Subject: Self-driving carriers for our distribution centres

Hello,

We run parts warehouses, and our pickers walk too far with cartons. We want an autonomous mobile robot that carries 100 kg on a flat deck, finds its own way and shares the aisles with people. We would take 500 a year. Our own technicians will run and repair them.

Cartons measure up to 500 x 400 mm. Some robots will carry our own top modules instead. These bolt to four M10 threads on a 620 x 410 mm rectangle, take 24 V at 10 A for their drives and 3 A for their controls, and bring their own emergency stop button.

The robot should stay within 1,000 mm long, 650 mm wide and 400 mm high at the deck, and under 80 kg empty for our lift tables. It has to turn round on the spot in a 1.2 m aisle. It should drive at 1.5 m/s, climb 5% ramps laden and cross square door sills 20 mm high. A shift is ten hours with 20 km driven, loaded one way, on one charge. Floors are indoor and dry, at 5 to 40 °C; IP20 is enough.

Our charging docks have two contacts on the centre line, 84 and 137 mm above the floor, and deliver 25 A. The robot must meet ISO 3691-4.

A stopped robot blocks an aisle. One technician with hand tools should change the battery in ten minutes, and reach the power fuses without any tools.

We understand that you have a general machine and fabrication shop with an assembly hall, and the usual suppliers for castings, forgings, plastics, rubber, sheet metal, machining, finishing, electronics and drive components.

Regards,
Head of Warehouse Engineering

**Design reasoning**

**What the floor and the shift demand**

I design for 70 kg empty, so 170 kg laden. A 5% ramp pulls back with 170 x 9.81 x 0.05 = 83 N. Rolling at an assumed 2% adds 33 N, and accelerating at 0.5 m/s² adds 85 N. The drive must give 116 N steadily and 201 N when starting on the ramp.

**1. Driven wheels near the middle, casters at the corners**

Two driven wheels steer by their speed difference. If they stood at the rear, in line with the rear casters (x = -305), the far front corner would swing on a radius of 789 mm, a 1.58 m circle. That fails the 1.2 m aisle. With the axle 37 mm ahead of the middle, the farthest corner runs at 542 mm, a 1,085 mm circle. Four casters at 610 x 406 mm give a wide base for top modules. Each is rated for 100 kg, so two on a diagonal could carry the laden robot.

**2. Springs that keep the drive on the floor**

Six wheels on a rigid frame lose grip at a sill. With the front casters on 20 mm, and all casters trailing by 38 mm, the frame at the axle rises 20 x 380/610 = 12 mm and the driven wheels hang. So each drive sits on a swing arm with 137 mm between pivot and axle. It swings 8.4° each way, which is 20 mm at the wheel.

- The spring is compressed 29 mm at 18.6 N/mm, so it gives 540 N. It acts 53 mm from the pivot, which puts 209 N on the wheel. With the drive's own weight that is about 282 N.
- Both wheels press 564 N, less than the empty weight of 687 N, so at rest the casters stay down.
- The pivot is ahead of the axle and 69 mm up. Driving forward adds 69/137, half of the pull, to the wheel load. The ramp start needs 101 N a wheel on 333 N, a friction of 0.30.

**3. A motor lying along the robot**

The ramp start asks 201 x 0.0625 / 2 = 6.3 N m of each wheel; the gearmotor is rated at 8 N m, with 18 N m peak. At 1.5 m/s the 125 mm wheel turns at 229 rpm, and 16:1 puts the motor near 3,670 rpm. Rated output is 8 x 24 = 192 W from a 250 W motor, so the worm stage must reach 77% efficiency.

Motor, brake and encoder are 187 mm long. Only 97 mm lies between the arm's face and the central tub, so a motor in line with the wheel does not fit. A right-angle worm gearbox lets it lie fore and aft.

At peak torque and full spring travel the wheel sees at most 486 N up and 288 N forward, together 565 N. The shaft overhangs its outer bearing by 45.5 mm. That is 25.7 N m on 17 mm, or 53 MPa in bending. The bearing takes about 970 N from the wheel, and about 390 N more from the worm wheel.

**4. A plate with a tub below it**

A 4.76 mm steel base plate at 164 mm carries casters, pivots and posts. A bent 1.9 mm tub hangs under it between the wheels and takes the battery. The battery would also fit on top of the plate, under the deck, but there it would take the room of the electronics and sit 117 mm higher. The tub's side walls have a single 26 mm opening, which the disconnect switch fills; an open one would let in the 12.5 mm probe of IP20.

Mild steel sheet, cut by laser, bent and welded in a jig, needs no press tools at 500 a year.

**5. The load goes past the cover**

Four posts carry the M10 blocks, which end 3 mm above the deck so that a module seats on steel. Cartons stand on the cover, which lies on four aluminium hat bearers. If all 1,000 N stood on the middle of one, it would see 1,000 x 410 / 4 = 102 N m; over a section modulus of about 1,500 mm³ that is 68 MPa.

The bearers are placed clear of the main fuses, and only one crosses the battery.

**6. Eyes at two opposite corners**

One scanner at the front leaves the rear blind, and the rear corner swings widest in a turn. Two 270° scanners at diagonal corners see all round. They look through a groove between the skirts' ledge, at 181 mm on the outer face, and the cover's rim at 214 mm. The cover swells by 19 mm around each. Cameras and sonars watch above and below the scan plane.

On the level a watched ramp of 1.2 m/s² stops in 1.5² / 2.4 = 0.94 m. Each motor brake gives 0.35 x 16 / 0.0625 = 90 N at the tyre. On brakes alone, laden down the ramp, 2 x 90 + 33 - 83 = 130 N stops it in 1.5 m; the spinning rotors and an easy-rolling floor may make that 1.8 m, an estimate to be tested. The field reaches 2.3 m, so I choose scanners with a 3 m protective field. The 0.5 m beyond the stop must cover response time and measuring error, still to be worked out; the tyres need a friction of 90/237 = 0.38.

**7. One pack for the shift, two rails for the module**

- Controls and sensors take 67 W x 10 h = 670 Wh.
- Rolling takes 24 N, the mean of laden and empty, x 20 km at 60% efficiency = 220 Wh.
- Contactors and brakes take 28 Wh.

Together that is 918 Wh. A 24 V, 40 Ah pack holds 960 Wh new, but only 768 Wh when worn to 80%, 150 Wh short. So I choose 60 Ah: 1,440 Wh new and 1,152 Wh worn, which leaves 234 Wh for starts and ramps. At a mean of 120 kg, 1,000 starts take 1,000 x 0.5 x 120 x 1.5² / 0.6 / 3,600 = 63 Wh. The other 171 Wh would lift the laden robot about 220 m.

The pack's 84 cells of 5 Ah fill about 195 x 140 x 110 mm of its 250 x 170 x 150 mm case. At 70 g each they weigh 5.9 kg of its 7.8 kg.

Two contactors in series cut the motors and the module's 10 A feed at a stop; its 3 A control feed stays live. The module's stop button plugs into a socket in the deck. Charge pads at both ends let the robot dock either way round. Each pair stays dead until its own relay closes.

Most power parts sit under a perforated hood for cooling at 40 °C. Cables are tied along the side rails and the top rails. Motor and encoder cables rise in free loops that take the arms' swing.

**8. Covers for 500 a year**

The top cover and four skirts are thermoformed ABS, 3.5 mm thick, with routed edges and openings. They therefore have draft and generous radii. Injection tools of that size would not be repaid. The two small corner covers need pegs and ribs, so they share one injection mould; one is then drilled for the buttons.

**Making**

- Chassis, arms, brackets, tray: steel sheet, laser cut, bent where needed; the frame and arms welded and powder coated.
- Posts and top rails: sawn square tube.
- Sleeves, pins, hubs, rims: turned. Tyres: cured on their rims.
- Mount blocks, charge pads, pad blocks: milled.
- Bought: gearmotors, casters, scanners, cameras, battery, switchgear, computers.

**Assembly**

1. Weld and coat the frame, then set the rivet nuts.
2. Build each drive on its arm. Pin it into the chassis from outside.
3. Fit side and end rails, disconnect switch and charge pads while the tub is open.
4. Fit sonars, cameras and scanners, then casters.
5. Fit tray, switchgear, computer, board, socket panels and the front bearer.
6. Lower in the battery, strap it, lay the looms and close the hood.
7. Screw on the other three bearers and the skirts. Lower the cover onto its hook and loop pads and push on the corner covers.

**Check against the brief**

- 100 kg on the deck: met, bearers at 68 MPa of about 190, and a top rail at 115 MPa of 235 if one takes all of it at mid span. Under an even 500 x 400 mm carton the ABS between bearers sees 5.5 MPa of about 40; smaller heavy cartons are to be worked out.
- 500 x 400 mm cartons: met, but laid lengthwise they cover the socket for a stop box; the flat deck is about 758 x 448 mm, with 590 mm between the mounts.
- Size: met, 890 x 580 mm, 355 mm over the mounts, within 1,000 x 650 x 400 mm.
- Under 80 kg: not shown. The estimate is 70 kg before wiring; wiring, guards and a larger pack (3.3 kg more for 2,048 Wh) are to be added up.
- 1.2 m aisle: met on size, 1,085 mm. That leaves 57 mm a side, so steering accuracy and the scanner fields for such a turn are to be tested.
- 1.5 m/s and 5% ramp: met on torque, 6.3 of 8 N m, driving forward; backing is held to 0.3 m/s. Worm efficiency to be tested. Full speed on a pack below 24 V isn't shown: the motor's 3,700 rpm barely exceeds the 3,670 needed, so its speed curve is to be worked out.
- 20 mm sills: missed in part. From rest, the laden front casters need about 600 N of push; the tyres give 484 N forward at a friction of 0.6, and only 260 N backward. Crossing forward at 0.3 m/s is an estimate to be tested. Laden, it will not cross backward or at a creep.
- Ten hours, 20 km: met by estimate on a bare robot, even with a pack worn to 80%, which has 234 Wh in hand for starts and ramps. Missed with a top module whose controls draw their full 3 A: they take 24 x 3 x 10 = 720 Wh, so the robot needs a charge during the shift.
- M10 pattern, module supply and dock contacts: met. Threads on 620 x 410 mm; 10 A through a 15 A fuse, 3 A beside the robot's own 2.8 A from an 8 A converter; central pads at 84 and 137 mm, fused at 30 A.
- 5 to 40 °C: to be tested. IP20: missed, since the base plate has open windows for the motors, which let a 12.5 mm probe in.
- ISO 3691-4: missed on a robot without a top module, which has no emergency stop button until a stop box is plugged into the deck socket. The rest is to be assessed and tested.
- Battery in ten minutes: to be tested on a bare robot. Four thumb screws, two strap screws and two plugs hold 7.8 kg.
- Fuses without tools: met on a bare robot, whose cover lifts off by hand and whose hood has a 75 x 109 mm fuse window. With a top module fitted, missed: the module must come off before the cover.
- Finding its own way: not shown; the navigation software is to be chosen and tested.

Two more points stay open. The gearboxes hang to 24.5 mm above the floor, while tub and skirts clear about 50 mm. That leaves 4.5 mm over a sill, so a tyre wear limit must be set below that. Sudden braking while backing empty may lift the front casters by an estimated 17 mm, so the motor controller limits backing to 0.3 m/s until a braking test keeps them down. If they still lift, the brake torque or the balance must change.

**Next steps**

The model that follows has none of these changes yet. All five hold up its release.

1. Add fixed emergency stop buttons to the stop loop, within reach from both sides past any carton. Their place, clear of a top module and of the cover as it lifts off, and their cables are to be worked out.
2. Move the power fuses behind a corner cover, which pulls off by hand; the room there is to be worked out.
3. Put perforated guards over the motor windows, with room for the arms' swing and the cables' free loops, and close the three open 18 mm holes in the tub's end plates and any other opening that lets the probe in. The motors swing up through the windows, so the guards' height and their slots for the cables are to be worked out.
4. Enlarge the pack and its bay for a top module. To last the shift when worn to 80%, the pack needs (918 + 720) / 0.8 = 2,048 Wh, plus starts, ramps and the module's drives; the room is to be worked out.
5. Ask the buyer: may wedges 20 / 0.05 = 400 mm long make each sill a 5% ramp, and may the ten minutes start with the module off?

design.py (build123d, millimetres) builds the pieces and their assembly, and ends with product, the parts list, where each made piece names the folder of its shop programs. Its other words: bodies: what moves as one, the first standing still; joins: how the copies of a body hold; joints: a tree, each at 0 in the pose drawn; stops: copies that meet at the end of a range; couples: gears, screws, belts and cables; rolls: how it runs on the floor; springs: their two ends; order: each copy with the way it comes from, and how far; show: about six seconds of the product at work; along: threaded on before the wire is fixed; carries: the load of its use; yearly: how many are made in a year; spec: the ratings, loads, sizes and flows of such a product; drives: what moves each axis; tools: tool points with their payload; unit: two parts of one bought reducer or screw; harnesses: wires and cables with their ends, holds and runs, cut to length. Part 1 of 4:

FILE: design.py
"""Autonomous mobile robot for 100 kg: two sprung drive wheels, four casters, two corner safety scanners. +x is forward."""
import functools
from math import acos, asin, atan2, cos, hypot, radians, sin, sqrt, tan

from build123d import *


# Body
LENGTH, WIDTH, HEIGHT, CLEARANCE = 890, 580, 352, 50
SWELL = 19  # the cover swells out over each scanner
HALF_L, HALF_W = LENGTH / 2 - SWELL, WIDTH / 2 - SWELL
POST_X, POST_Y, MOUNT_OPENING, OPENING_R = 310, 205, 32, 3
CORNERS = [(1, 1), (-1, 1), (-1, -1), (1, -1)]

# Top cover
WALL, RIM_Z, SHOULDER_Z, COVER_DRAFT = 3.5, 214, 314, 2
CORNER_R, SWELL_R, SWELL_BLEND, EDGE_R = 50, 55, 1400, 8
DECK_SLOPE, DECK_FOOT_R, DECK_EDGE_R, DECK_COVE_R = 20, 22, 7, 24
SCANNER_X, SCANNER_Y = LENGTH / 2 - SWELL_R, WIDTH / 2 - SWELL_R
CAMERA_SLOT, CAMERA_PITCH = (47, 28), 78
CAMERA_Z = RIM_Z + 51 + CAMERA_SLOT[1] / 2
STOP_OPENING, POWER_OPENING = (142.5, -175, 60, 30), (279, -152.5, 37, 60)  # x, y, length, width
COVER_KEY, COVER_KEY_X = (20, 20, 60), 152

# Skirts, drawn with x along the panel and y inward from its face
LEDGE_Z, ARCH_Z, UPSTAND_Z, GROOVE, GROOVE_R, SKIRT_DRAFT = 183, 140, 230, 43, 12, 3
RETURN = [(28, 72), (12, 122)]  # depth and height of the turned-in lower edge, which narrows toward the arches
SIDE_APRON, SIDE_ARCH_R, END_APRON, END_ARCH_R, APRON_R = 174, 72, 104, 62, 14
CORNER_CUT, SCANNER_CUT, LAND = 57, 81, 1.5  # the panels end at 45 degrees, so far from the corner
SKIRT_SCREW_Z, SIDE_SCREWS, END_SCREWS = 220, (-240, -80, 80, 240), (-85, 85)
STAY_X, STAY_IN, LUG = 118, 15.5, (20, 14.6)
END_LUG_Y, LUG_WASHER = 62, (4.2, 10, 1.5)  # rubber washers take up the formed wall's scatter
PAD_Z, PAD_WINDOW = (84, 137), (33, 30)
SCOOP_TOP, SCOOP_FOOT, SCOOP_DEPTH = (56, 137, 31), (40, 78, 15), 7  # x, z, radius
REAR_CAMERA_Y, REAR_SLOT_W, REAR_SLOTS = 40, 16, [(134, 44), (87, 32)]  # z, length
FRONT_SCREW_Y, FRONT_SONAR_Y, FRONT_SONAR_Z, SONAR_PITCH = 36, 138, 160, 26
STAY_SEAT = Pos(0, STAY_IN, CLEARANCE - 1 + (GROOVE - STAY_IN) * tan(radians(SKIRT_DRAFT))) * Rot(-SKIRT_DRAFT, 0, 0)

# Corner covers, drawn with x outward along the diagonal from the centre of the corner's radius
CORNER_HALF, CORNER_BACK, CORNER_WALL, CORNER_FOOT_Z = 39, -30, 3, 133
CORNER_TOP = RIM_Z - 1.5  # the covers pull off by hand, under the top cover's rim
BUTTON_Y, BUTTON_Z, BUTTON_HOLE, CORNER_FEET = (-21, 3), 199, 20, [(-54, -30), (-54, -4)]
SERVICE_TAB, SERVICE_AT = (58, 25), (16, 6, 151)  # inside each cover's nose, for the charge socket or the brake release
PEG_PITCH, PEG_D, PEG_HOLE, RIB_HEEL = 44, 4, 6.4, 20  # two pegs hold each cover in grommets; their ribs stand on the base plate
PEGS = [(SERVICE_AT[1] + s * PEG_PITCH / 2, SERVICE_AT[2]) for s in (-1, 1)]

# Sheet: thickness and inner bend radius
LIGHT, THIN, MID, PLATE, HEAVY = 1.21, 1.9, 3.04, 4.76, 6.35
BEND_R = {LIGHT: 1.5, THIN: 2, MID: 3.5, PLATE: 5.5, HEAVY: 8}
CLEAR = {3: 3.4, 4: 4.5, 5: 5.5, 6: 6.6}
CLINCH_HOLE, CLINCH_H, RIVET_HOLE, RIVET_HEAD = 5.4, 2, 7, 8  # clinch nuts M4, blind rivet nuts M5
PITCH = {3: 0.5, 4: 0.7, 5: 0.8, 6: 1, 10: 1.5, 12: 1.75}

# Chassis
BASE_Z, BASE_X, BASE_Y = 164, 398, 252
BASE_TOP = BASE_Z + PLATE
TUB_X, TUB_Y, TUB_FLOOR = 392, 95, CLEARANCE + THIN
TUB_HATCH = (308, 85, 26)  # x, z, size
BAY, MOTOR_WINDOW = (289, 122, 140), (-104, 146, 204, 68)  # x, length, width; x, y, length, width
POST, RAIL, TUBE_WALL, POST_TOP, RAIL_TOP = 31.75, 25.4, 3, 340, 325
MOUNT, MOUNT_SPIGOT, MOUNT_TOP = 30, (25.4, 8), HEIGHT + 3  # a top module seats on the steel, clear of the deck
BEARER_X, BEARER_TOP, BEARER_FOOT, BEARER_L, BEARER_SCREW = (-200, -105, 60, 225), 30, 70, 436, 28.5  # clear of the fuses; only the third, on thumb screws, crosses the battery
LIGHT_Z, SIDE_RAIL, END_RAIL, RAIL_SCREW_IN = 240, 540, 240, 61
SIDE_RAIL_FEET, END_RAIL_FEET = (-250, -30, 110, 250), (-60, 60)
COVER_TAB, COVER_PAD = (46, 26), (38, 25, (HEIGHT - WALL - POST_TOP - PLATE) / 2)
GROMMET_X, GROMMET_Y, SERVICE_GROMMET = 345, 110, (332, 156)

# Casters
CASTER_X, CASTER_Y, CASTER_H, TRAIL, CASTER_PAD_D = 305, 203, 152, 38, 44
WHEEL_R, WHEEL_W = 62.5, 32
CASTER_TURN = (0, 0, -24, 16)

# Drive wheels; y is measured from the middle of the robot
AXLE_X, TRACK = 37, 445
RIM_D, RIM_DISH, RIM_WEB = 102, 90, (220, 226)
RIM_GROOVE = (8, 6, 2)  # from the middle plane, width and depth of the two grooves that key the tyre
HUB_D, HUB_Y, HUB_FLANGE, HUB_PCD, HUB_SCREWS = 30, (199, 228), (56, 6), 44, 5
STUB_D, KEY, KEY_Y = 15, (5, 20), 213  # DIN 6885 A 5 x 5 x 20

# Gearmotor and suspension
RATIO, WORM_RISE, MOTOR_Y, MOTOR_D, MOTOR_L, BRAKE_L, ENCODER_L = 16, 32, 146, 76, 135, 29, 23
GEARBOX_X, GEARBOX_Z, GEARBOX_Y, GEARBOX_HOLES, GEARBOX_PILOT = (-42, 52), (-38, 70), (104, 192), (56, 52), 40
MOTOR_OUTLET = 120
ARM_Y = GEARBOX_Y[1]
# The arms trail: driving forward presses each wheel down by half of its pull, and a forward stop can't jack the body up.
PIVOT_X, PIVOT_Z, STOP_R, SWING, PIN_D, BUFFER_D = 174, 69, 65, 8.4, 12, 20
CLEVIS_Y, CLEVIS_X, CLEVIS_WEB_Z = (168, 225), (219, 159), 120  # inner faces; web's inner face and the cheeks' ends; the web ends above the caster's sweep
BUSH_D, BUSH_FLANGE, SLEEVE_D, SLEEVE_STEP_D = 18, 3, 28, 26
SLEEVE_Y = (CLEVIS_Y[0] + BUSH_FLANGE + 0.4, CLEVIS_Y[1] - BUSH_FLANGE - 0.4)
PIN_GRIP = CLEVIS_Y[1] - CLEVIS_Y[0] + 2 * PLATE + 0.5
SPRING_X, SPRING_Y, TAB_Z, SEAT_H, SEAT_D, SEAT_SPIGOT = 121, 163, 66, 4, 41, (28.5, 12)
TAB_W, TAB_TENON, TENON_PLAY = 46, (16, 6), 0.25  # the tenon's width and length
SPRING_D, SPRING_WIRE, SPRING_COILS, SPRING_FREE = 40, 5, 8, 119
SPRING_FITTED = BASE_Z - TAB_Z - 2 * SEAT_H

# Scanners, drawn with x outward along the diagonal from the mirror's axis; they scan through the slot between the skirts' ledge and the cover's rim
SCANNER_BACK, SCANNER_W, SCANNER_Z, HEAD_R, GUARD_R = -50, 102, (152, 216, 304), 47, 53
SCANNER_INSET = 4  # behind the centre of the cover's swelling, so that the cover clears the housing
BRACKET_Y, BRACKET_W, BRACKET_FOOT = 20.5, 57, 55
SCANNER_SCREWS, SCANNER_SOCKETS = [(y, z) for y in (0, 2 * BRACKET_Y) for z in (228, 292)], [(BRACKET_Y, 246), (BRACKET_Y, 274)]
FOOT_SCREWS, LEVELLING_SCREWS = [(-82, 7), (-82, 34)], [(-71, BRACKET_Y), (-97, 1), (-97, 40)]  # two pull the foot down onto three
FOOT_PINS, FOOT_PIN = [(-71, -1), (-71, 42)], (4.5, 10)
GUARD_BLOCK, GUARD_BLOCK_X = (50, 44.45, 14.287), -79  # flat bar 1 3/4 x 9/16 inch
GUARD_BOLTS, GUARD_TAIL_Y = [(-62, BRACKET_Y), (-95, 9), (-95, 32)], (-10, 46)
GUARD_Z = BASE_Z - GUARD_BLOCK[2] - HEAVY

# Charge pads, sonars and cameras
PAD, PAD_BLOCK, PAD_SINK, BLOCK_SCREW_Y = (30, 27, 16), (44, 94, 18), 2, 13
PAD_CORE_D, PAD_SLEEVE = 8, 12
PAD_MID = sum(PAD_Z) / 2
SONAR_Z, SONAR_KNEE, SONAR_TURN, SONAR_OUT, SONAR_FEET = 83, 99, 50, 16, [(82, -16), (82, 16)]  # the casters swing 7 clear of the brackets
REAR_CAMERA, REAR_CAMERA_SCREWS = (102, 19, 18), (68, 153)  # its face lies 5.5 behind the scoop's floor
CAMERA_BACK, CAMERA_SCREW, CAMERA_FEET = 393, 22.5, [(-35, 180), (35, 180)]

# Supply and electronics
BATTERY, BATTERY_X, MAT, STRAP_X, STRAP_Y = (250, 170, 150), 63, 3, 132, 103
BATTERY_GAP, STRAP_GAP = TUB_Y - THIN - BATTERY[1] / 2, 4  # the strap squeezes its foam by a third
BATTERY_PAD = (25, 60, 9)  # squeezed by a tenth, so that the pack slides in and out by hand
BATTERY_POWER, BATTERY_DATA = (-88, -45), (105, -55)
BATTERY_TOP = TUB_FLOOR + MAT + BATTERY[2]
BOX_X, BOX_L, BOX_W, BOX_H = -198, 220, 224, 140
TRAY_TOP = BASE_TOP + THIN
TRAY_SCREWS = [(x, y) for x in (-294, -188) for y in (-82, 82)]
HOOD_SCREW = (BOX_L / 2 + 12, 84)
BOX_RAIL_X, BOX_RAIL, SHORT_RAIL, SHORT_RAIL_AT, DIN_H = -238, 214, 145, (42, 145), 72
BOX_RAIL_HOLES, SHORT_RAIL_HOLES = 120, 68
CONTROLLER, CONTROLLER_AT, CONVERTER, CONVERTER_AT = (70, 110, 30), (-140, -10), (66, 44, 36), (-138, 76)
FUSE_ROW, FUSE_WINDOW = 12, (-63.5, -46.5, 75, 109)  # from the rail's middle; x, y, length and width in the hood's roof
DISCONNECT, DISCONNECT_SCREWS = (72, 48, 56), [(-24, 24), (24, 24)]
UNIT_FLANGE, TIE_WALL, TIE_Y, TIE_H = 3.5, (130, 96), 52, 80
COMPUTER, COMPUTER_X, COMPUTER_FEET = (112, 112, 50), 272, (80, 160)
BOARD, BOARD_AT, BOARD_HOLES, BOARD_LIFT = (120, 84, 1.6), (210, -148), (110, 74), 10
REAR_PINS = "+5V SONAR1 GND +5V SONAR2 GND +24V LIGHT1 GND SHUTDOWN GND +24V RELAY2 SENSE2 SENSE2_RETURN +24V LIGHT2 GND +24V RELAY1 SENSE1 SENSE1_RETURN CANH CANL".split()
FRONT_PINS = "+5V SONAR3 GND +5V SONAR4 GND +24V LIGHT3 GND +24V LIGHT4 GND".split()
BATTERY_PINS = ["CANH", "CANL", "GND"]
SPEAKER_X, SPEAKER_HOLES = 270, 62
PANEL_Z, PANEL_SCREW_Z, STOP_MOUTH = 340, 312, 4
STOP_SOCKET, NETWORK_SOCKET, POWER_SOCKET = (123.5, -174), (146, -174), (279, -140)
AERIAL_SOCKETS, SMA_D, SMA_HIGH = [(165, -174), (279, -170)], 6.35, 9
STOP_PANEL_SCREWS, POWER_PANEL_SCREWS = (140, 165), (268, 285)

# The load on the deck
CARTON, CARTON_X = (525, 400, 520), -5

UP = (Align.CENTER, Align.CENTER, Align.MIN)
DOWN = (Align.CENTER, Align.CENTER, Align.MAX)


def folded(points, t):
    """The section of a bent sheet: one face runs through the points, and the metal lies to their left."""
    line = [Vector(*p) for p in points]
    ways = [(b - a).normalized() for a, b in zip(line, line[1:])]
    lefts = [Vector(-w.Y, w.X) for w in ways]
    other = [p + (a + b) * (t / (1 + a.dot(b))) for p, a, b in zip(line, lefts[:1] + lefts, lefts + lefts[-1:])]
    with BuildSketch() as section:
        Polygon(*line, *other[::-1], align=None)
        for k in range(1, len(line) - 1):
            outer, inner = (line[k], other[k]) if ways[k - 1].cross(ways[k]).Z > 0 else (other[k], line[k])
            fillet(section.vertices().sort_by_distance(inner)[0], BEND_R[t])
            fillet(section.vertices().sort_by_distance(outer)[0], BEND_R[t] + t)
    return section.sketch


def half_section(points):
    """Radius and height of a round piece, to be revolved about z."""
    with BuildSketch(Plane.XZ) as section:
        Polygon(*points, align=None)
    return section.sketch


def holes(plane, points, d):
    with BuildSketch(plane) as pattern:
        with Locations(list(points)):
            Circle(d / 2)
    return pattern.sketch


def grid(length, width, x=0, y=0):
    return [(x + a * length / 2, y + b * width / 2) for a, b in CORNERS]


def on_plan(frames, points):
    """Where points given in each of the frames lie on the floor plan."""
    return [tuple((frame * Pos(*p)).position)[:2] for frame in frames for p in points]


def unit_screws(size, at):
    """The screws in the end flanges of a unit that lies on the tray."""
    return grid(size[0] + 12, size[1] - 14, *at)


UNIT_SCREWS = unit_screws(CONTROLLER, CONTROLLER_AT) + unit_screws(CONVERTER, CONVERTER_AT)
HALVES = [Rot(0, 0, 0), Rot(0, 0, 180)]
SIDES = [half * Pos(0, -HALF_W, 0) for half in HALVES]  # right, left
ENDS = [half * Rot(0, 0, 90) * Pos(0, -HALF_L, 0) for half in HALVES]  # front, rear
SCANNERS = [half * Pos(SCANNER_X, -SCANNER_Y, 0) * Rot(0, 0, -45) * Pos(-SCANNER_INSET, 0, 0) for half in HALVES]
COVERED = [half * Pos(HALF_L - CORNER_R, HALF_W - CORNER_R, 0) * Rot(0, 0, 45) for half in HALVES]  # front left, rear right
GROMMETS = grid(2 * GROMMET_X, 2 * GROMMET_Y) + on_plan(HALVES, [SERVICE_GROMMET])
DISCONNECT_AT = Pos(-TUB_HATCH[0], THIN - TUB_Y, TUB_FLOOR)


# ---------------------------------------------------------------- covers

def cover_plan(inset):
    """The cover from above: two plain corners, and two that swell out through long hollow arcs."""
    r, big, blend = CORNER_R - inset, SWELL_R - inset, SWELL_BLEND + inset
    x, y = HALF_L - inset, HALF_W - inset
    run = sqrt((SWELL_BLEND + SWELL_R) ** 2 - (SWELL_BLEND + SWELL_R - SWELL) ** 2)
    lean = asin(run / (SWELL_BLEND + SWELL_R))
    half = [(r - x, -y), (SCANNER_X - run, -y), (SCANNER_X - big * sin(lean), -SCANNER_Y - big * cos(lean)),
            (SCANNER_X + big * cos(lean), big * sin(lean) - SCANNER_Y), (x, run - SCANNER_Y), (x, y - r), (x - r, y)]
    with BuildSketch() as plan:
        with BuildLine():
            for way in (1, -1):
                p = [(way * u, way * v) for u, v in half]
                Line(p[0], p[1])
                RadiusArc(p[1], p[2], blend)
                RadiusArc(p[2], p[3], -big)
                RadiusArc(p[3], p[4], blend)
                Line(p[4], p[5])
                RadiusArc(p[5], p[6], -r)
        make_face()
    return plan.sketch


@functools.cache
def cover_form(wall, below=0):
    """The solid under the cover's outer face (wall = 0) or its inner face, carried on below the rim."""
    lean, slope = radians(COVER_DRAFT), radians(DECK_SLOPE)
    shoulder = SHOULDER_Z - wall
    foot = DECK_FOOT_R - wall / cos(slope) + wall * tan(slope)
    with BuildPart() as form:
        extrude(Pos(0, 0, RIM_Z - below) * cover_plan(wall / cos(lean) - below * tan(lean)), shoulder - RIM_Z + below, dir=(0, 0, 1), taper=COVER_DRAFT)
        fillet(form.edges().group_by(Axis.Z)[-1], EDGE_R - wall)
        with BuildSketch(Plane.XY.offset(shoulder)):
            RectangleRounded(2 * (HALF_L - CORNER_R + foot), 2 * (HALF_W - CORNER_R + foot), foot)
        extrude(amount=HEIGHT - SHOULDER_Z, taper=DECK_SLOPE)
        fillet(form.faces().filter_by(Plane.XY).sort_by(Axis.Z)[1].inner_wires()[0].edges(), DECK_COVE_R + wall)
        fillet(form.edges().group_by(Axis.Z)[-1], DECK_EDGE_R - wall)
    return form.part


def make_top_cover():
    with BuildPart() as cover:
        add(cover_form(0))
        add(cover_form(WALL, 5), mode=Mode.SUBTRACT)
        with BuildSketch(Plane.XY.offset(HEIGHT + 1)):  # openings for mounts and connectors
            with GridLocations(2 * POST_X, 2 * POST_Y, 2, 2):
                RectangleRounded(MOUNT_OPENING, MOUNT_OPENING, OPENING_R)
            for x, y, length, width in (STOP_OPENING, POWER_OPENING):
                with Locations((x, y)):
                    RectangleRounded(length, width, OPENING_R)
        extrude(amount=-8, mode=Mode.SUBTRACT)
        with BuildSketch(Plane.YZ.offset(HALF_L - 15)):  # camera slots in the front
            with Locations((-CAMERA_PITCH / 2, CAMERA_Z), (CAMERA_PITCH / 2, CAMERA_Z)):
                SlotOverall(*CAMERA_SLOT)
        extrude(amount=30, mode=Mode.SUBTRACT)
    return cover.part


def make_cover_key():  # lands on the mesh hood and holds the cover 21 high if that is put on back to front
    with BuildPart() as key:
        Box(*COVER_KEY, align=DOWN)
    return key.part


def scoop_outline(side, inset):
    """A drop, wide at the top."""
    (x0, z0, r0), (x1, z1, r1) = SCOOP_TOP, SCOOP_FOOT
    way, spread = atan2(z1 - z0, x1 - x0), acos((r0 - r1) / hypot(x1 - x0, z1 - z0))
    top = [(side * (x0 + (r0 - inset) * cos(way + a)), z0 + (r0 - inset) * sin(way + a)) for a in (spread, radians(180), -spread)]
    foot = [(side * (x1 + (r1 - inset) * cos(way + a)), z1 + (r1 - inset) * sin(way + a)) for a in (-spread, 0, spread)]
    with BuildSketch(Plane.XZ) as drop:
        with BuildLine():
            ThreePointArc(*top)
            Line(top[2], foot[0])
            ThreePointArc(*foot)
            Line(foot[2], top[0])
        make_face()
    return drop.sketch


@functools.cache
def skirt_form(half, apron, arch_r, wall, scoops=False):
    """The solid behind a skirt's outer face (wall = 0) or its inner face: apron, arches, ledge and upstand."""
    lean = radians(SKIRT_DRAFT)
    inset, back = wall / cos(lean) - wall * tan(lean), GROOVE + wall
    with BuildPart() as form:
        with BuildSketch(Plane.XZ.offset(-back)) as outline:
            right = [(apron - inset, CLEARANCE - 1 + inset), (apron - inset, ARCH_Z + inset), (half - inset, ARCH_Z + inset), (half - inset, LEDGE_Z - inset)]
            Polygon(*right, *[(-x, z) for x, z in reversed(right)], align=None)
            for (x, z), r in zip(right, (APRON_R - inset, arch_r + inset, APRON_R - inset, APRON_R - inset)):
                fillet([v for v in outline.vertices() if hypot(abs(v.X) - x, v.Y - z) < 0.01], r)
        extrude(amount=GROOVE, taper=SKIRT_DRAFT)
        fillet(form.edges().group_by(Axis.Y)[0], EDGE_R - wall)
        with Locations((0, back, ARCH_Z)):
            Box(2 * (half + 30 + wall), 10, 2 * (UPSTAND_Z - ARCH_Z + 25 + wall), align=(Align.CENTER, Align.MIN, Align.CENTER))
        fillet(form.faces().filter_by(Plane.XZ).sort_by(Axis.Y)[1].inner_wires()[0].edges(), GROOVE_R + wall)
        for side in (-1, 1) if scoops else ():
            grow = wall * tan(radians(22.5))
            loft([Pos(0, wall + depth, 0) * scoop_outline(side, depth - grow) for depth in (-1, SCOOP_DEPTH)], ruled=True, mode=Mode.SUBTRACT)
        if scoops:
            fillet([e for f in form.faces().filter_by(Plane.XZ).group_by(Axis.Y)[1] for e in f.edges()], 8 + wall)
            fillet([e for w in form.faces().filter_by(Plane.XZ).sort_by(Axis.Y)[0].inner_wires() for e in w.edges()], EDGE_R - wall)
    return form.part


def skirt_plan(half, hand):
    """What is left of a skirt seen from above; hand is the side of x on which its scanner stands."""
    a, b, deep = half - SCANNER_CUT, CORNER_CUT - half, GROOVE - 3
    return [(hand * x, y) for x, y in ((a - LAND, -5), (a - LAND, LAND), (a - deep, deep), (a - deep, 2 * deep), (b + deep, 2 * deep), (b + deep, deep), (b + LAND, LAND), (b + LAND, -5))][::hand]


@functools.cache
def skirt_shell(half, apron, arch_r, hand, screws, scoops=False):
    with BuildPart() as shell:
        add(skirt_form(half, apron, arch_r, 0, scoops))
        add(skirt_form(half, apron, arch_r, WALL, scoops), mode=Mode.SUBTRACT)
        with BuildSketch():
            Polygon(*skirt_plan(half, hand), align=None)
        extrude(amount=UPSTAND_Z, mode=Mode.INTERSECT)
        with BuildSketch(Plane.YZ):
            Polygon((RETURN[1][0], ARCH_Z + 20), *RETURN[::-1], (RETURN[0][0], 0), (2 * GROOVE, 0), (2 * GROOVE, ARCH_Z + 20), align=None)
        extrude(amount=half, both=True, mode=Mode.SUBTRACT)
        with BuildSketch(Plane.XZ):  # screw holes behind the cover's rim
            with Locations([(x, SKIRT_SCREW_Z) for x in screws]):
                Circle(2.75)
        extrude(amount=-2 * GROOVE, mode=Mode.SUBTRACT)
    return shell.part


def make_side_skirt():
    with BuildPart() as skirt:
        add(skirt_shell(HALF_L, SIDE_APRON, SIDE_ARCH_R, 1, SIDE_SCREWS))
        with Locations([Pos(x, 0, 0) * STAY_SEAT for x in (-STAY_X, STAY_X)]):  # screwed to the lugs from below
            Cylinder(2.75, 12, mode=Mode.SUBTRACT)
    return skirt.part


def make_rear_skirt():
    with BuildPart() as skirt:
        add(skirt_shell(HALF_W, END_APRON, END_ARCH_R, -1, END_SCREWS, True))
        with BuildSketch(Plane.XZ):
            with Locations([(0, z) for z in PAD_Z]):
                RectangleRounded(*PAD_WINDOW, OPENING_R)
            for z, length in REAR_SLOTS:
                with Locations((-REAR_CAMERA_Y, z)):
                    SlotOverall(length, REAR_SLOT_W, rotation=90)
        extrude(amount=15, both=True, mode=Mode.SUBTRACT)
        with Locations([Pos(x, 0, 0) * STAY_SEAT for x in (-END_LUG_Y, END_LUG_Y)]):  # screwed to the lugs from below
            Cylinder(2.75, 12, mode=Mode.SUBTRACT)
    return skirt.part


def make_front_skirt():
    with BuildPart() as skirt:
        add(skirt_shell(HALF_W, END_APRON, END_ARCH_R, -1, END_SCREWS))
        with BuildSketch(Plane.XZ):
            with Locations([(0, z) for z in PAD_Z]):
                RectangleRounded(*PAD_WINDOW, OPENING_R)
                with GridLocations(2 * FRONT_SCREW_Y, 0, 2, 1):
                    Circle(2.5)
            with Locations((-FRONT_SONAR_Y, FRONT_SONAR_Z), (FRONT_SONAR_Y, FRONT_SONAR_Z)):
                with GridLocations(SONAR_PITCH, 0, 2, 1):
                    Circle(9)
        extrude(amount=6, both=True, mode=Mode.SUBTRACT)
    return skirt.part


@functools.cache
def corner_form(wall):
    """The solid behind the corner cover's outer or inner face, carried on past its sides."""
    r, reach, lean = CORNER_R - wall, 25, tan(radians(SKIRT_DRAFT))
    side = r * sqrt(0.5)
    with BuildPart() as form:
        with BuildSketch():
            with BuildLine():
                ThreePointArc((side, -side), (r, 0), (side, side))
                Polyline((side, side), (side - reach, side + reach), (-80, side + reach), (-80, -side - reach), (side - reach, -side - reach), (side, -side))
            make_face()
        extrude(amount=UPSTAND_Z)
        with BuildSketch(Plane.XZ):
            Polygon(*[(x, CORNER_FOOT_Z + wall + (x - CORNER_BACK) * lean) for x in (-90, 60)], *[(x, LEDGE_Z - wall - (x - CORNER_BACK) * lean) for x in (60, -90)], align=None)
        extrude(amount=80, both=True, mode=Mode.INTERSECT)
        fillet([e for e in form.edges() if e.center().X > side - reach + 1 and e.bounding_box().size.Z < 5], 7 - wall)
        with Locations((CORNER_BACK - wall, 0, LEDGE_Z - 20)):
            Box(40, 2 * (side + reach), 100, align=(Align.MAX, Align.CENTER, Align.MIN))
        fillet([e for e in form.edges().filter_by(Axis.Y) if abs(e.center().X - CORNER_BACK + wall) < 0.01 and e.center().Z < UPSTAND_Z], 5 + wall)
    return form.part


def corner_peg(y, z):  # with its rib
    with BuildPart() as peg:
        with BuildSketch():
            Polygon((0, y - 0.55), (CORNER_R, y - 1.05), (CORNER_R, y + 1.05), (0, y + 0.55), align=None)
        extrude(amount=LEDGE_Z)
        with BuildSketch(Plane.XZ):
            Polygon((-1, 0), (CORNER_R, 0), (CORNER_R, z), (RIB_HEEL, z), (RIB_HEEL, BASE_TOP + 0.2), (-1, BASE_TOP + 0.6), align=None)
        extrude(amount=CORNER_HALF, both=True, mode=Mode.SUBTRACT)
        r, tip = PEG_D / 2, SERVICE_AT[0] - 9
        revolve(Pos(tip, y, z) * Rot(0, 90, 0) * half_section([(0, 0), (r - 0.8, 0), (r, 2.5), (r + 0.4, CORNER_R - tip), (0, CORNER_R - tip)]), Axis((0, y, z), (1, 0, 0)))
        add(corner_form(CORNER_WALL / 2), mode=Mode.INTERSECT)
    return peg.part


def make_charge_cover():
    with BuildPart() as cover:
        add(corner_form(0))
        add(corner_form(CORNER_WALL), mode=Mode.SUBTRACT)
        with BuildSketch():
            left = [(60, CORNER_HALF + 1.2), (CORNER_BACK + 4, CORNER_HALF), (CORNER_BACK, CORNER_HALF - 4), (CORNER_BACK - 2 * CORNER_WALL, CORNER_HALF - 4.3)]
            Polygon(*left, *[(x, -y) for x, y in reversed(left)], align=None)
        extrude(amount=CORNER_TOP, mode=Mode.INTERSECT)
        with Locations((20, 0, CORNER_FOOT_Z)):
            Box(80, 100, 30, align=(Align.MAX, Align.CENTER, Align.CENTER), mode=Mode.SUBTRACT)
        for y, z in PEGS:
            add(corner_peg(y, z))
    return cover.part


def make_corner_cover():  # the same moulding, drilled for the two buttons
    with BuildPart() as cover:
        add(make_charge_cover())
        extrude(holes(Plane.YZ.offset(CORNER_BACK), [(y, BUTTON_Z) for y in BUTTON_Y], BUTTON_HOLE), 5, both=True, mode=Mode.SUBTRACT)
    return cover.part


# ---------------------------------------------------------------- welded chassis

def make_tub():
    with BuildPart() as tub:
        extrude(Plane.YZ * folded([(-TUB_Y, BASE_Z), (-TUB_Y, CLEARANCE), (TUB_Y, CLEARANCE), (TUB_Y, BASE_Z)], THIN), TUB_X, both=True)
        x, z, size = TUB_HATCH
        with BuildSketch(Plane.XZ):
            with Locations((-x, z)):  # on the right only, where the disconnect switch fills it
                RectangleRounded(size, size, 2)
        extrude(amount=TUB_Y, mode=Mode.SUBTRACT)
        with BuildSketch():  # sound holes and the loudspeaker's nuts
            with Locations((SPEAKER_X, 0)):
                Circle(4.5)
                with PolarLocations(16, 6):
                    Circle(4.5)
                with GridLocations(SPEAKER_HOLES, SPEAKER_HOLES, 2, 2):
                    Circle(CLINCH_HOLE / 2)
        extrude(amount=TUB_FLOOR, mode=Mode.SUBTRACT)
        extrude(holes(Plane.XY, on_plan([DISCONNECT_AT], DISCONNECT_SCREWS), CLEAR[4]), TUB_FLOOR, mode=Mode.SUBTRACT)
    return tub.part


def tub_section():
    """The tub's inside, its lower corners cut back to clear the bends."""
    with BuildSketch() as section:
        with Locations((0, TUB_FLOOR)):
            Rectangle(2 * (TUB_Y - THIN) - 0.4, BASE_Z - TUB_FLOOR, align=(Align.CENTER, Align.MIN))
        chamfer(section.vertices().group_by(Axis.Y)[0], 5)
    return section.sketch


def make_bulkhead():
    with BuildPart() as plate:
        extrude(tub_section(), MID)
        extrude(holes(Plane.XY, [(-42, PAD_MID), (42, PAD_MID)], 54), MID, mode=Mode.SUBTRACT)
    return plate.part


def make_end_plate():
    with BuildPart() as plate:
        extrude(tub_section(), PLATE)
        with BuildSketch():
            with Locations([(0, z) for z in PAD_Z]):
                Circle(11)
            for s in (-1, 1):
                with Locations((s * BLOCK_SCREW_Y, PAD_MID), *[(s * FRONT_SCREW_Y, z) for z in PAD_Z], *[(s * y, SONAR_Z + z) for y, z in SONAR_FEET]):
                    Circle(2)
                with Locations([(s * REAR_CAMERA_Y, z) for z in REAR_CAMERA_SCREWS]):
                    Circle(CLEAR[3] / 2)
                with Locations((s * REAR_CAMERA_Y, PAD_MID)):
                    Circle(9)
        extrude(amount=PLATE, mode=Mode.SUBTRACT)
    return plate.part


def make_base_plate():
    with BuildPart() as plate:
        with BuildSketch() as plan:
            diagonal = SCANNER_X + SCANNER_Y + (SCANNER_BACK - 1) * sqrt(2)
            half = [(diagonal - BASE_Y, -BASE_Y), (BASE_X, BASE_X - diagonal), (BASE_X, BASE_Y)]
            Polygon(*half, *[(-x, -y) for x, y in half], align=None)
            fillet(plan.vertices(), 20)
            with Locations([at * Pos(SCANNER_BACK - 2, 0, 0) for at in SCANNERS]):  # room for the scanners' heads
                RectangleRounded(20, 44, 3, align=(Align.MIN, Align.CENTER), mode=Mode.SUBTRACT)
            with Locations((BATTERY_X, 0)):
                RectangleRounded(BATTERY[0] + 4, BATTERY[1] + 4, 6, mode=Mode.SUBTRACT)
            with GridLocations(2 * BAY[0], 0, 2, 1):
                RectangleRounded(*BAY[1:], 12, mode=Mode.SUBTRACT)
            x, y, length, width = MOTOR_WINDOW
            with Locations((x, y), (x, -y)):
                RectangleRounded(length, width, 12, mode=Mode.SUBTRACT)
        extrude(amount=PLATE)
        m4 = (on_plan(SIDES, [(x, RAIL_SCREW_IN) for x in SIDE_RAIL_FEET])
              + on_plan(ENDS, [(x, RAIL_SCREW_IN) for x in END_RAIL_FEET]) + on_plan(COVERED, CORNER_FEET) + TRAY_SCREWS + UNIT_SCREWS
              + grid(2 * HOOD_SCREW[0], 2 * HOOD_SCREW[1], BOX_X) + grid(*COMPUTER_FEET, COMPUTER_X)
              + grid(SHORT_RAIL_HOLES, 2 * SHORT_RAIL_AT[1], SHORT_RAIL_AT[0]))
        for points, d in ((grid(*BOARD_HOLES, *BOARD_AT), 3), (m4, 4), ([(STRAP_X, STRAP_Y), (STRAP_X, -STRAP_Y)], 5),
                          (on_plan(SCANNERS, FOOT_SCREWS) + [(SPRING_X, SPRING_Y), (SPRING_X, -SPRING_Y)], CLEAR[6]), (on_plan(SCANNERS, FOOT_PINS), FOOT_PIN[0]),
                          (grid(2 * CASTER_X, 2 * CASTER_Y), 14), (GROMMETS, 16)):
            extrude(holes(Plane.XY, points, d), PLATE, mode=Mode.SUBTRACT)
    return plate.part


def make_caster_pad():  # tapped M12; the caster's stem is long enough for 3 mm of levelling shims
    with BuildPart() as pad:
        Cylinder(CASTER_PAD_D / 2, BASE_Z - CASTER_H, align=UP)
        chamfer(pad.edges().sort_by(Axis.Z)[-1], 1)
        Hole(6)
    return pad.part


def make_guard_block():  # tapped M6 for the scanner's bracket above and, apart from it, for the guard below
    with BuildPart() as block:
        with Locations((GUARD_BLOCK_X, BRACKET_Y, 0)):
            Box(*GUARD_BLOCK, align=DOWN)
        extrude(holes(Plane.XY, FOOT_SCREWS + GUARD_BOLTS, 6), -GUARD_BLOCK[2], mode=Mode.SUBTRACT)
    return block.part


def tube_section(size):
    with BuildSketch() as section:
        RectangleRounded(size, size, TUBE_WALL + 1)
        RectangleRounded(size - 2 * TUBE_WALL, size - 2 * TUBE_WALL, 1, mode=Mode.SUBTRACT)
    return section.sketch


def make_post():
    with BuildPart() as post:
        extrude(tube_section(POST), POST_TOP - BASE_TOP)
    return post.part


def make_mount_block():  # top module mount, M10 x 1.5 - 6H on 620 x 410
    with BuildPart() as block:
        with BuildSketch():
            RectangleRounded(MOUNT, MOUNT, OPENING_R)
        extrude(amount=MOUNT_TOP - POST_TOP)
        Cylinder(MOUNT_SPIGOT[0] / 2, MOUNT_SPIGOT[1], align=DOWN)
        Hole(5)
    return block.part


BEARER_NUTS = [Pos(x + s * BEARER_SCREW, 0, RAIL / 2) for x in BEARER_X for s in (-1, 1)]
PANEL_NUTS = [Pos(x, RAIL / 2, PANEL_SCREW_Z - RAIL_TOP + RAIL / 2) * Rot(-90, 0, 0) for x in STOP_PANEL_SCREWS + POWER_PANEL_SCREWS]


def make_top_rail():
    with BuildPart() as rail:
        extrude(Plane.YZ * tube_section(RAIL), POST_X - POST / 2, both=True)
        with Locations(BEARER_NUTS + PANEL_NUTS):
            CounterSinkHole(RIVET_HOLE / 2, RIVET_HEAD / 2, 2 * TUBE_WALL, 90)
    return rail.part


def make_clevis():
    half, (web, tip), foot = (CLEVIS_Y[1] - CLEVIS_Y[0]) / 2, (x - PIVOT_X for x in CLEVIS_X), CLEVIS_WEB_Z - PIVOT_Z
    with BuildPart() as clevis:
        extrude(Pos(0, 0, tip) * folded([(tip, half), (web, half), (web, -half), (tip, -half)], PLATE), BASE_Z - PIVOT_Z - tip, dir=(0, 0, 1))
        with BuildSketch(Plane.XZ) as sweep:  # room for the front caster
            Polygon((-tip, tip), (-tip, foot - 30), (web - 15, foot), (2 * web, foot), (2 * web, tip), align=None)
            fillet([v for v in sweep.vertices() if v.X < web and v.Y > 0], 5)
        extrude(amount=50, both=True, mode=Mode.SUBTRACT)
        fillet(clevis.edges().filter_by(Axis.Y).group_by(Axis.Z)[0], 14)
        extrude(holes(Plane.XZ, [(0, 0), (0, STOP_R)], PIN_D), 50, both=True, mode=Mode.SUBTRACT)
    return clevis.part


# ---------------------------------------------------------------- drives

def make_left_swing_arm():  # origin on the axle, in the face that carries the gearbox
    px, pz, tab, sx = PIVOT_X - AXLE_X, PIVOT_Z - WHEEL_R, TAB_Z - WHEEL_R, SPRING_X - AXLE_X
    top = pz + STOP_R + 20
    outline = [(-42, -38, 10), (42, -38, 10), (55, pz - 21, 10), (px + 21, pz - 21, 18), (px + 21, 28, 20),
               (px + 31, 50, 20), (px + 31, top, 16), (px - 40, top, 30), (10, 42, 30), (-42, 42, 10)]
    with BuildPart() as arm:
        with BuildSketch(Plane.XZ) as side:
            Polygon(*[p[:2] for p in outline], align=None)
            for x, z, r in outline:
                fillet(side.vertices().sort_by_distance((x, z, 0))[0], r)
            Circle(GEARBOX_PILOT / 2 + 0.15, mode=Mode.SUBTRACT)
            with GridLocations(*GEARBOX_HOLES, 2, 2):
                Circle(CLEAR[6] / 2, mode=Mode.SUBTRACT)
            with Locations((px, pz)):
                Circle(SLEEVE_STEP_D / 2 + 0.15, mode=Mode.SUBTRACT)
            with BuildLine(mode=Mode.PRIVATE):
                travel = CenterArc((px, pz), STOP_R, 90 - SWING, 2 * SWING)
            SlotArc(travel, BUFFER_D + 0.4, mode=Mode.SUBTRACT)
            with Locations((sx, tab - HEAVY / 2)):  # takes the tab's tenon; the round ends clear its corners
                SlotCenterToCenter(TAB_TENON[0], HEAVY + TENON_PLAY, mode=Mode.SUBTRACT)
        extrude(amount=-HEAVY)
    return arm.part


def make_right_swing_arm():
    with BuildPart() as arm:
        add(make_left_swing_arm())
        mirror(about=Plane.XZ, mode=Mode.REPLACE)
    return arm.part


def make_arm_tab():  # carries the spring's lower seat; tenoned into the arm, with a 4 mm fillet weld above and below
    root = ARM_Y - SPRING_Y
    with BuildPart() as tab:
        with BuildSketch() as outline:
            with Locations((0, root)):
                Rectangle(TAB_W, root + TAB_W / 2, align=(Align.CENTER, Align.MAX))
                Rectangle(*TAB_TENON, align=(Align.CENTER, Align.MIN))
            fillet(outline.vertices().group_by(Axis.Y)[0], 12)
            Circle(CLEAR[6] / 2, mode=Mode.SUBTRACT)
        extrude(amount=-HEAVY)
    return tab.part


def sleeve_profile():
    length, step, r, big = SLEEVE_Y[1] - SLEEVE_Y[0], ARM_Y + HEAVY - SLEEVE_Y[0], SLEEVE_STEP_D / 2, SLEEVE_D / 2
    return [(r - 0.5, 0), (r, -0.5), (r, -step), (big, -step), (big, -length)], [(BUSH_D / 2 + 0.5, 0), (BUSH_D / 2, -0.5), (BUSH_D / 2, -length)]


def make_pivot_sleeve():
    outside, inside = sleeve_profile()
    with BuildPart() as sleeve:
        revolve(half_section(outside + inside[::-1]))
    return sleeve.part


def pin_profile():
    r, tip = PIN_D / 2 - 0.02, PIN_GRIP + 4
    return [(r - 1, tip), (r, tip - 1), (r, 0), (8.5, 0), (8.5, -3)]


def make_pivot_pin():  # grooved for an E-clip DIN 6799 - 9
    outside = pin_profile()
    with BuildPart() as pin:
        revolve(half_section([(0, outside[0][1]), *outside, (0, outside[-1][1])]))
        revolve(half_section(grid(3, 1.3, 6, PIN_GRIP + 0.65)), mode=Mode.SUBTRACT)
    return pin.part


def seat_profile():
    r, top = SEAT_SPIGOT[0] / 2, SEAT_H + SEAT_SPIGOT[1]
    return [(r - 3, top), (r, SEAT_H + 4), (r, SEAT_H), (SEAT_D / 2, SEAT_H), (SEAT_D / 2, 0)]


def make_spring_seat():
    outside = seat_profile()
    with BuildPart() as seat:
        revolve(half_section([(3, outside[0][1]), *outside, (3, 0)]))
    return seat.part


def make_spring():  # 18.6 N/mm and 540 N as fitted: with the drive's weight, 282 N on the wheel and 3 N more a mm; drawn as the tube that its coils fill
    return make_ring(SPRING_D - 2 * SPRING_WIRE, SPRING_D, SPRING_FITTED)


def hub_profile():
    """From the outer end inward; z = 0 is the wheel's middle plane."""
    (z0, z1), face, r, big, bore = (y - TRACK / 2 for y in HUB_Y), RIM_WEB[0] - TRACK / 2, HUB_D / 2 - 0.02, HUB_FLANGE[0] / 2, STUB_D / 2
    back = face - HUB_FLANGE[1]
    return [(r - 0.8, z1), (r, z1 - 0.8), (r, face), (big, face), (big, back), (r, back), (r, z0 + 0.8), (r - 0.8, z0)], [(bore, z1), (bore, z0 + 0.3), (bore + 0.3, z0)]


def make_wheel_hub():
    outside, inside = hub_profile()
    with BuildPart() as hub:
        revolve(half_section(outside + inside[::-1]))
        Box(STUB_D / 2 + 2.3, KEY[0], 60, align=(Align.MIN, Align.CENTER, Align.CENTER), mode=Mode.SUBTRACT)  # keyway DIN 6885
        with PolarLocations(HUB_PCD / 2, HUB_SCREWS):
            Hole(2.5)
    return hub.part


def rim_dish(side):
    """The hollow of one face, from its mouth to the centre bore, with that face up."""
    top, floor = WHEEL_W / 2, side * (RIM_WEB[side > 0] - TRACK / 2)
    return [(RIM_DISH / 2 + 1, top), (RIM_DISH / 2, top - 1), (RIM_DISH / 2 - 2, floor + 5), (RIM_DISH / 2 - 10, floor), (HUB_D / 2 + 0.8, floor), (HUB_D / 2, floor - 0.8)]


def rim_grooves():
    middle, width, depth = RIM_GROOVE
    return [half_section(grid(2 * depth, width, RIM_D / 2, s * middle)) for s in (-1, 1)]


def make_wheel_rim():  # the tyre's seat is left bare, blasted and primed for the rubber
    with BuildPart() as rim:
        revolve(half_section([(RIM_D / 2, WHEEL_W / 2), *rim_dish(1), *[(r, -z) for r, z in rim_dish(-1)[::-1]], (RIM_D / 2, -WHEEL_W / 2)]))
        for groove in rim_grooves():
            revolve(groove, mode=Mode.SUBTRACT)
        with PolarLocations(HUB_PCD / 2, HUB_SCREWS):
            Hole(CLEAR[5] / 2)
    return rim.part


def make_tyre():
    with BuildPart() as tyre:
        with BuildSketch(Plane.XZ) as section:
            with BuildLine():
                edge = WHEEL_W / 2
                Polyline((WHEEL_R - 1.5, edge), (RIM_D / 2, edge), (RIM_D / 2, -edge), (WHEEL_R - 1.5, -edge))
                ThreePointArc((WHEEL_R - 1.5, -edge), (WHEEL_R, 0), (WHEEL_R - 1.5, edge))
            make_face()
            fillet(section.vertices().group_by(Axis.X)[-1], 3)
        revolve()
        for rib in rim_grooves():
            revolve(rib)
    return tyre.part


# ---------------------------------------------------------------- rails and brackets

def make_deck_bearer():
    high, a, b = HEIGHT - WALL - RAIL_TOP - THIN, BEARER_FOOT / 2, BEARER_TOP / 2
    with BuildPart() as bearer:
        extrude(Plane.XZ * folded([(-a, 0), (-b, 0), (-b, high), (b, high), (b, 0), (a, 0)], THIN), BEARER_L / 2, both=True)
        extrude(holes(Plane.XY, grid(2 * BEARER_SCREW, 2 * POST_Y), 6.2), THIN, mode=Mode.SUBTRACT)
    return bearer.part


def light_rail(length, feet, screws):
    """A Z rail behind a skirt's upstand: it takes the skirt's screws, and holds the light strip over the ledge."""
    web = GROOVE + WALL
    with BuildPart() as rail:
        extrude(Plane.YZ * folded([(web - 22, LIGHT_Z), (web, LIGHT_Z), (web, BASE_TOP), (RAIL_SCREW_IN + 8, BASE_TOP)], THIN), length / 2, both=True)
        extrude(holes(Plane.XY.offset(BASE_TOP), [(x, RAIL_SCREW_IN) for x in feet], 5.2), THIN, mode=Mode.SUBTRACT)
        extrude(holes(Plane.XZ.offset(-web), screws, CLINCH_HOLE), -THIN, mode=Mode.SUBTRACT)
    return rail.part


def make_side_rail():
    return light_rail(SIDE_RAIL, SIDE_RAIL_FEET, [(x, SKIRT_SCREW_Z) for x in SIDE_SCREWS])


def make_end_rail():
    return light_rail(END_RAIL, END_RAIL_FEET, [(x, SKIRT_SCREW_Z) for x in END_SCREWS] + CAMERA_FEET)


def make_skirt_stay():  # a gusset under the base plate, with x inward from the skirt's face
    with BuildPart() as stay:
        with BuildSketch() as outline:
            edge, foot = HALF_W - BASE_Y, CLEARANCE + 5
            Polygon((9, foot), (26, foot), (edge + 45, BASE_Z), (edge, BASE_Z), (9, BASE_Z - 40), align=None)
            fillet(outline.vertices().group_by(Axis.Y)[0], 2)
        extrude(amount=PLATE / 2, both=True)
    return stay.part


def make_skirt_lug():  # tapped M4
    with BuildPart() as lug:
        Box(*LUG, PLATE, align=UP)
        Hole(2)
    return lug.part


def make_end_lug():  # tapped M4; holds the rear skirt's lower edge to the end plate
    reach = HALF_L - TUB_X - STAY_IN - (WALL + PLATE) * tan(radians(SKIRT_DRAFT))
    with BuildPart() as lug:
        with Locations((0, -LUG[1] / 2, 0)):
            Box(LUG[0], LUG[1] / 2 + reach, PLATE, align=(Align.CENTER, Align.MIN, Align.MIN))
        Hole(2)
    return lug.part


def make_service_tab():  # welded under the base plate's corner, its face at z = 0
    with BuildPart() as tab:
        with BuildSketch() as outline:
            with Locations((0, BASE_Z - SERVICE_AT[2])):
                Rectangle(*SERVICE_TAB, align=(Align.CENTER, Align.MAX))
            fillet(outline.vertices().group_by(Axis.Y)[0], 6)
            Circle(8.15, mode=Mode.SUBTRACT)
            with GridLocations(PEG_PITCH, 0, 2, 1):
                Circle(PEG_HOLE / 2, mode=Mode.SUBTRACT)
        extrude(amount=-MID)
    return tab.part


def make_cover_tab():  # carries the deck's corner on a hook and loop pad
    with BuildPart() as tab:
        Box(*COVER_TAB, PLATE, align=UP)
        fillet(tab.edges().filter_by(Axis.Z).group_by(Axis.X)[-1], 3)
    return tab.part


def make_corner_bracket():
    face = CORNER_BACK - CORNER_WALL
    with BuildPart() as bracket:
        extrude(Plane.XZ.offset(10) * folded([(face - 30, BASE_TOP), (face, BASE_TOP), (face, UPSTAND_Z)], THIN), 27, both=True)
        chamfer(bracket.edges().filter_by(Axis.Z).group_by(Axis.X)[0].sort_by(Axis.Y)[-1], 17)
        extrude(holes(Plane.XY.offset(BASE_TOP), CORNER_FEET, CLEAR[4]), THIN, mode=Mode.SUBTRACT)
        extrude(holes(Plane.YZ.offset(face), [(y, BUTTON_Z) for y in BUTTON_Y], 16.2), -THIN, mode=Mode.SUBTRACT)
    return bracket.part

def make_scanner_bracket():  # two pins aim it and three set screws level it
    foot = Plane.XY.offset(BASE_TOP)
    with BuildPart() as bracket:
        extrude(Plane.XZ.offset(-BRACKET_Y) * folded([(SCANNER_BACK - BRACKET_FOOT, BASE_TOP), (SCANNER_BACK, BASE_TOP), (SCANNER_BACK, SCANNER_Z[2] - 2)], PLATE), BRACKET_W / 2, both=True)
        fillet(bracket.edges().filter_by(Axis.X).group_by(Axis.Z)[-1], 5)
        for points, d in ((FOOT_SCREWS, CLEAR[6]), (LEVELLING_SCREWS, 5), (FOOT_PINS[:1], FOOT_PIN[0] + 0.3)):
            extrude(holes(foot, points, d), PLATE, mode=Mode.SUBTRACT)
        with BuildSketch(foot):
            with Locations(FOOT_PINS[1]):
                SlotCenterToCenter(1, FOOT_PIN[0] + 0.3, rotation=90)
        extrude(amount=PLATE, mode=Mode.SUBTRACT)
        for points, d in ((SCANNER_SCREWS, CLEAR[5]), (SCANNER_SOCKETS, 22)):
            extrude(holes(Plane.YZ.offset(SCANNER_BACK), points, d), -PLATE, mode=Mode.SUBTRACT)
    return bracket.part


def make_scanner_guard():
    y0, y1 = GUARD_TAIL_Y
    with BuildPart() as guard:
        with BuildSketch():
            Circle(GUARD_R)
            with Locations((GUARD_BLOCK_X - GUARD_BLOCK[0] / 2, (y0 + y1) / 2)):  # tail under the base plate
                RectangleRounded(90, y1 - y0, 8, align=(Align.MIN, Align.CENTER))
            with Locations(GUARD_BOLTS):
                Circle(CLEAR[6] / 2, mode=Mode.SUBTRACT)
        extrude(amount=HEAVY)
    return guard.part


SONAR_FACE = Pos(0, SONAR_KNEE, 0) * Rot(0, 0, SONAR_TURN) * Pos(0, SONAR_OUT, 0) * Rot(0, 90, 0)


def make_sonar_bracket():
    reach = SONAR_OUT + 12
    tip = (-reach * sin(radians(SONAR_TURN)), SONAR_KNEE + reach * cos(radians(SONAR_TURN)))
    with BuildPart() as bracket:
        extrude(folded([tip, (0, SONAR_KNEE), (0, SONAR_FEET[0][0] - 8)], MID), 32, both=True)
        extrude(holes(Plane.YZ, SONAR_FEET, CLEAR[4]), MID, mode=Mode.SUBTRACT)
        for pitch, d in ((SONAR_PITCH, 16.4), (2 * SONAR_PITCH + 2, CLEAR[3])):
            extrude(holes(Plane(SONAR_FACE), [(-pitch / 2, 0), (pitch / 2, 0)], d), MID + 1, both=True, mode=Mode.SUBTRACT)
        with BuildSketch(Plane(SONAR_FACE)):  # window for the sensor's crystal
            with Locations((0, 7)):
                SlotOverall(9, 4)
        extrude(amount=MID + 1, both=True, mode=Mode.SUBTRACT)
    return bracket.part


def make_camera_bracket():
    web = HALF_L - GROOVE - WALL - THIN
    with BuildPart() as bracket:
        extrude(Plane.XZ * folded([(web, BASE_TOP + 6), (web, LIGHT_Z + 6), (CAMERA_BACK, LIGHT_Z + 6), (CAMERA_BACK, CAMERA_Z + 16)], THIN), 70, both=True)
        extrude(holes(Plane.YZ.offset(web), CAMERA_FEET, CLEAR[4]), -THIN, mode=Mode.SUBTRACT)
        with BuildSketch(Plane.YZ.offset(CAMERA_BACK)):
            with Locations((-CAMERA_PITCH / 2, CAMERA_Z), (CAMERA_PITCH / 2, CAMERA_Z)):
                Circle(9)
                with GridLocations(2 * CAMERA_SCREW, 0, 2, 1):
                    Circle(CLEAR[3] / 2)
        extrude(amount=-THIN, mode=Mode.SUBTRACT)
    return bracket.part


def deck_panel(x, length, reach, screws, sockets):
    """An angle on the top rail that holds sockets under an opening of the deck."""
    face = RAIL / 2 - POST_Y
    with BuildPart() as panel:
        extrude(Plane.YZ.offset(x) * folded([(face + reach, PANEL_Z), (face, PANEL_Z), (face, PANEL_SCREW_Z - 6)], THIN), length / 2, both=True)
        extrude(holes(Plane.XZ.offset(-face), [(s, PANEL_SCREW_Z) for s in screws], CLEAR[5]), -THIN, mode=Mode.SUBTRACT)
        for at, d in sockets:
            extrude(holes(Plane.XY.offset(PANEL_Z), [at], d), -THIN, mode=Mode.SUBTRACT)
    return panel.part


def make_signal_panel():
    return deck_panel(STOP_OPENING[0] + 1, STOP_OPENING[2] + 4, 44, STOP_PANEL_SCREWS, [(STOP_SOCKET, 16.2), (NETWORK_SOCKET, 16.2), (AERIAL_SOCKETS[0], 6.5)])


def make_power_panel():
    return deck_panel(POWER_OPENING[0] - 2, 33, 74, POWER_PANEL_SCREWS, [(POWER_SOCKET, 20.2), (AERIAL_SOCKETS[1], 6.5)])


def make_charge_pad():
    with BuildPart() as pad:
        with BuildSketch():
            RectangleRounded(*PAD[:2], 2)
        extrude(amount=PAD[2])
        revolve(half_section([(0, 0), (2.5, 0), (2.5, 10), (2.1, 10), (2.1, 12.5), (0, 13.3)]), mode=Mode.SUBTRACT)  # tapped M5
    return pad.part


def make_pad_block():  # insulates the pads and keeps them from turning
    with BuildPart() as block:
        with BuildSketch():
            RectangleRounded(*PAD_BLOCK[:2], 3)
        extrude(amount=PAD_BLOCK[2])
        with Locations([(0, z - PAD_MID, PAD_BLOCK[2]) for z in PAD_Z]):
            Box(PAD_BLOCK[0], PAD[1] + 0.3, PAD_SINK, align=DOWN, mode=Mode.SUBTRACT)
            Hole(PAD_CORE_D / 2 + 0.1)
        with GridLocations(BLOCK_SCREW_Y, 0, 3, 1):  # two screws, and the skirt's buffer between them
            Hole(CLEAR[4] / 2)
    return block.part


def make_battery_strap():
    a, b, high = STRAP_Y + 9, BATTERY[1] / 2 + 3, BATTERY_TOP + STRAP_GAP - BASE_TOP
    with BuildPart() as strap:
        extrude(Plane.YZ * folded([(-a, 0), (-b, 0), (-b, high), (b, high), (b, 0), (a, 0)], THIN), 15, both=True)
        extrude(holes(Plane.XY, [(0, -STRAP_Y), (0, STRAP_Y)], 6.2), THIN, mode=Mode.SUBTRACT)
    return strap.part


def make_power_tray():
    half, rear, front = BOX_W / 2, BOX_X - BOX_L / 2, BOX_X + BOX_L / 2
    with BuildPart() as tray:
        extrude(Plane.YZ.offset(rear) * folded([(-half, BOX_H - 0.5), (-half, 0), (half, 0), (half, BOX_H - 0.5)], THIN), BOX_L - 5, dir=(1, 0, 0))
        with BuildSketch(Plane.XZ):  # cable ways, open to the top
            with Locations((front, BOX_H)):
                RectangleRounded(228, 200, 10)
            with Locations((rear, BOX_H)):
                RectangleRounded(70, 230, 10)
        extrude(amount=BOX_W, both=True, mode=Mode.SUBTRACT)
        extrude(Plane.XZ * folded([(front - 10, 0), (front, 0), (front, TIE_WALL[1])], THIN), TIE_WALL[0] / 2, both=True)
        with BuildSketch(Plane.YZ.offset(front)):  # bridges to tie the motor cables to
            with Locations(grid(2 * TIE_Y, 12, 0, TIE_H)):
                SlotOverall(9, 3)
        extrude(amount=-THIN, mode=Mode.SUBTRACT)
        with BuildSketch():
            with Locations((BOX_X - BOX_L / 2, 0)):
                RectangleRounded(54, 132, 8)
            with Locations(TRAY_SCREWS + UNIT_SCREWS):
                Circle(CLEAR[4] / 2)
            with Locations([(BOX_RAIL_X, s * BOX_RAIL_HOLES / 2) for s in (-1, 1)]):
                Circle(CLINCH_HOLE / 2)
        extrude(amount=THIN, mode=Mode.SUBTRACT)
    return tray.part


def make_mesh_hood():
    a, b, pitch = HOOD_SCREW[0] + 7, BOX_L / 2 + 1, 17
    with BuildPart() as hood:
        extrude(Plane.XZ * folded([(-a, 0), (-b, 0), (-b, BOX_H), (b, BOX_H), (b, 0), (a, 0)], LIGHT), BOX_W / 2, both=True)
        extrude(holes(Plane.XY, grid(2 * HOOD_SCREW[0], 2 * HOOD_SCREW[1]), 5.4), LIGHT, mode=Mode.SUBTRACT)
        with BuildSketch(Plane.XY.offset(BOX_H)):
            with GridLocations(pitch, pitch, 11, 11):
                Rectangle(10, 10)
            with Locations(FUSE_WINDOW[:2]):
                RectangleRounded(*FUSE_WINDOW[2:], 5)
        extrude(amount=LIGHT, mode=Mode.SUBTRACT)
        with BuildSketch(Plane.YZ):
            with Locations((0, BOX_H / 2)):
                with GridLocations(pitch, pitch, 11, 5):
                    Rectangle(10, 10)
        extrude(amount=a, both=True, mode=Mode.SUBTRACT)
    return hood.part


def make_interface_board():
    with BuildPart() as board:
        with BuildSketch():
            Rectangle(*BOARD[:2])
            with GridLocations(*BOARD_HOLES, 2, 2):
                Circle(1.7, mode=Mode.SUBTRACT)
        extrude(amount=BOARD[2])
    return board.part


# ---------------------------------------------------------------- bought units

def make_ring(bore, outside, width):
    """Washer, spacer, seal or closed bearing."""
    with BuildPart() as ring:
        Cylinder(outside / 2, width, align=UP)
        Hole(bore / 2)
    return ring.part


def make_caster_stem():
    with BuildPart() as stem:
        revolve(half_section([(0, 130), (10, 130), (10, 141), (22, 141), (22, 144), (6, 144), (6, CASTER_H + 15), (0, CASTER_H + 15)]))
        with BuildSketch(Plane.XY.offset(144)):
            RegularPolygon(12, 6, major_radius=False)
        extrude(amount=CASTER_H - 144)
    return stem.part


def make_caster_fork():
    with BuildPart() as fork:
        with BuildSketch(Plane.XZ):
            with BuildLine():
                Polyline((10, 146), (-40, 146), (-40, 127))
                Spline((-40, 127), (-8, 114), (8, 92), (TRAIL - 26, WHEEL_R), tangents=((1, -0.2), (0, -1)))
                ThreePointArc((TRAIL - 26, WHEEL_R), (TRAIL + 2, WHEEL_R - 28), (TRAIL + 30, WHEEL_R))
                Spline((TRAIL + 30, WHEEL_R), (64, 102), (44, 134), (10, 146), tangents=((0, 1), (-1, 0)))
            make_face()
        extrude(amount=24, both=True)
        fillet([e for e in fork.edges() if abs(e.center().Y) > 23 and e.center().X > -39], 4)
        with BuildSketch():
            with Locations((50, 0)):
                SlotCenterToCenter(100, 49)
        extrude(amount=140.9, mode=Mode.INTERSECT)
        with Locations((0, 0, 129.9)):
            Cylinder(10.05, 12, align=UP, mode=Mode.SUBTRACT)
        with Locations(Pos(TRAIL, 0, WHEEL_R) * Rot(90, 0, 0)):
            Cylinder(WHEEL_R + 2.5, WHEEL_W + 3, mode=Mode.SUBTRACT)
            Cylinder(9, 50, mode=Mode.SUBTRACT)
            Cylinder(9, 46)
            Cylinder(7.5, 48)
    return fork.part


def make_caster_wheel():
    with BuildPart() as wheel:
        side = [(9.05, 17.4), (16, 17.4), (18, 16.5), (46, 15.5), (49, 14.5), (49, 12), (RIM_D / 2, 12)]
        revolve(half_section(side + [(r, -z) for r, z in reversed(side)]))
    return wheel.part
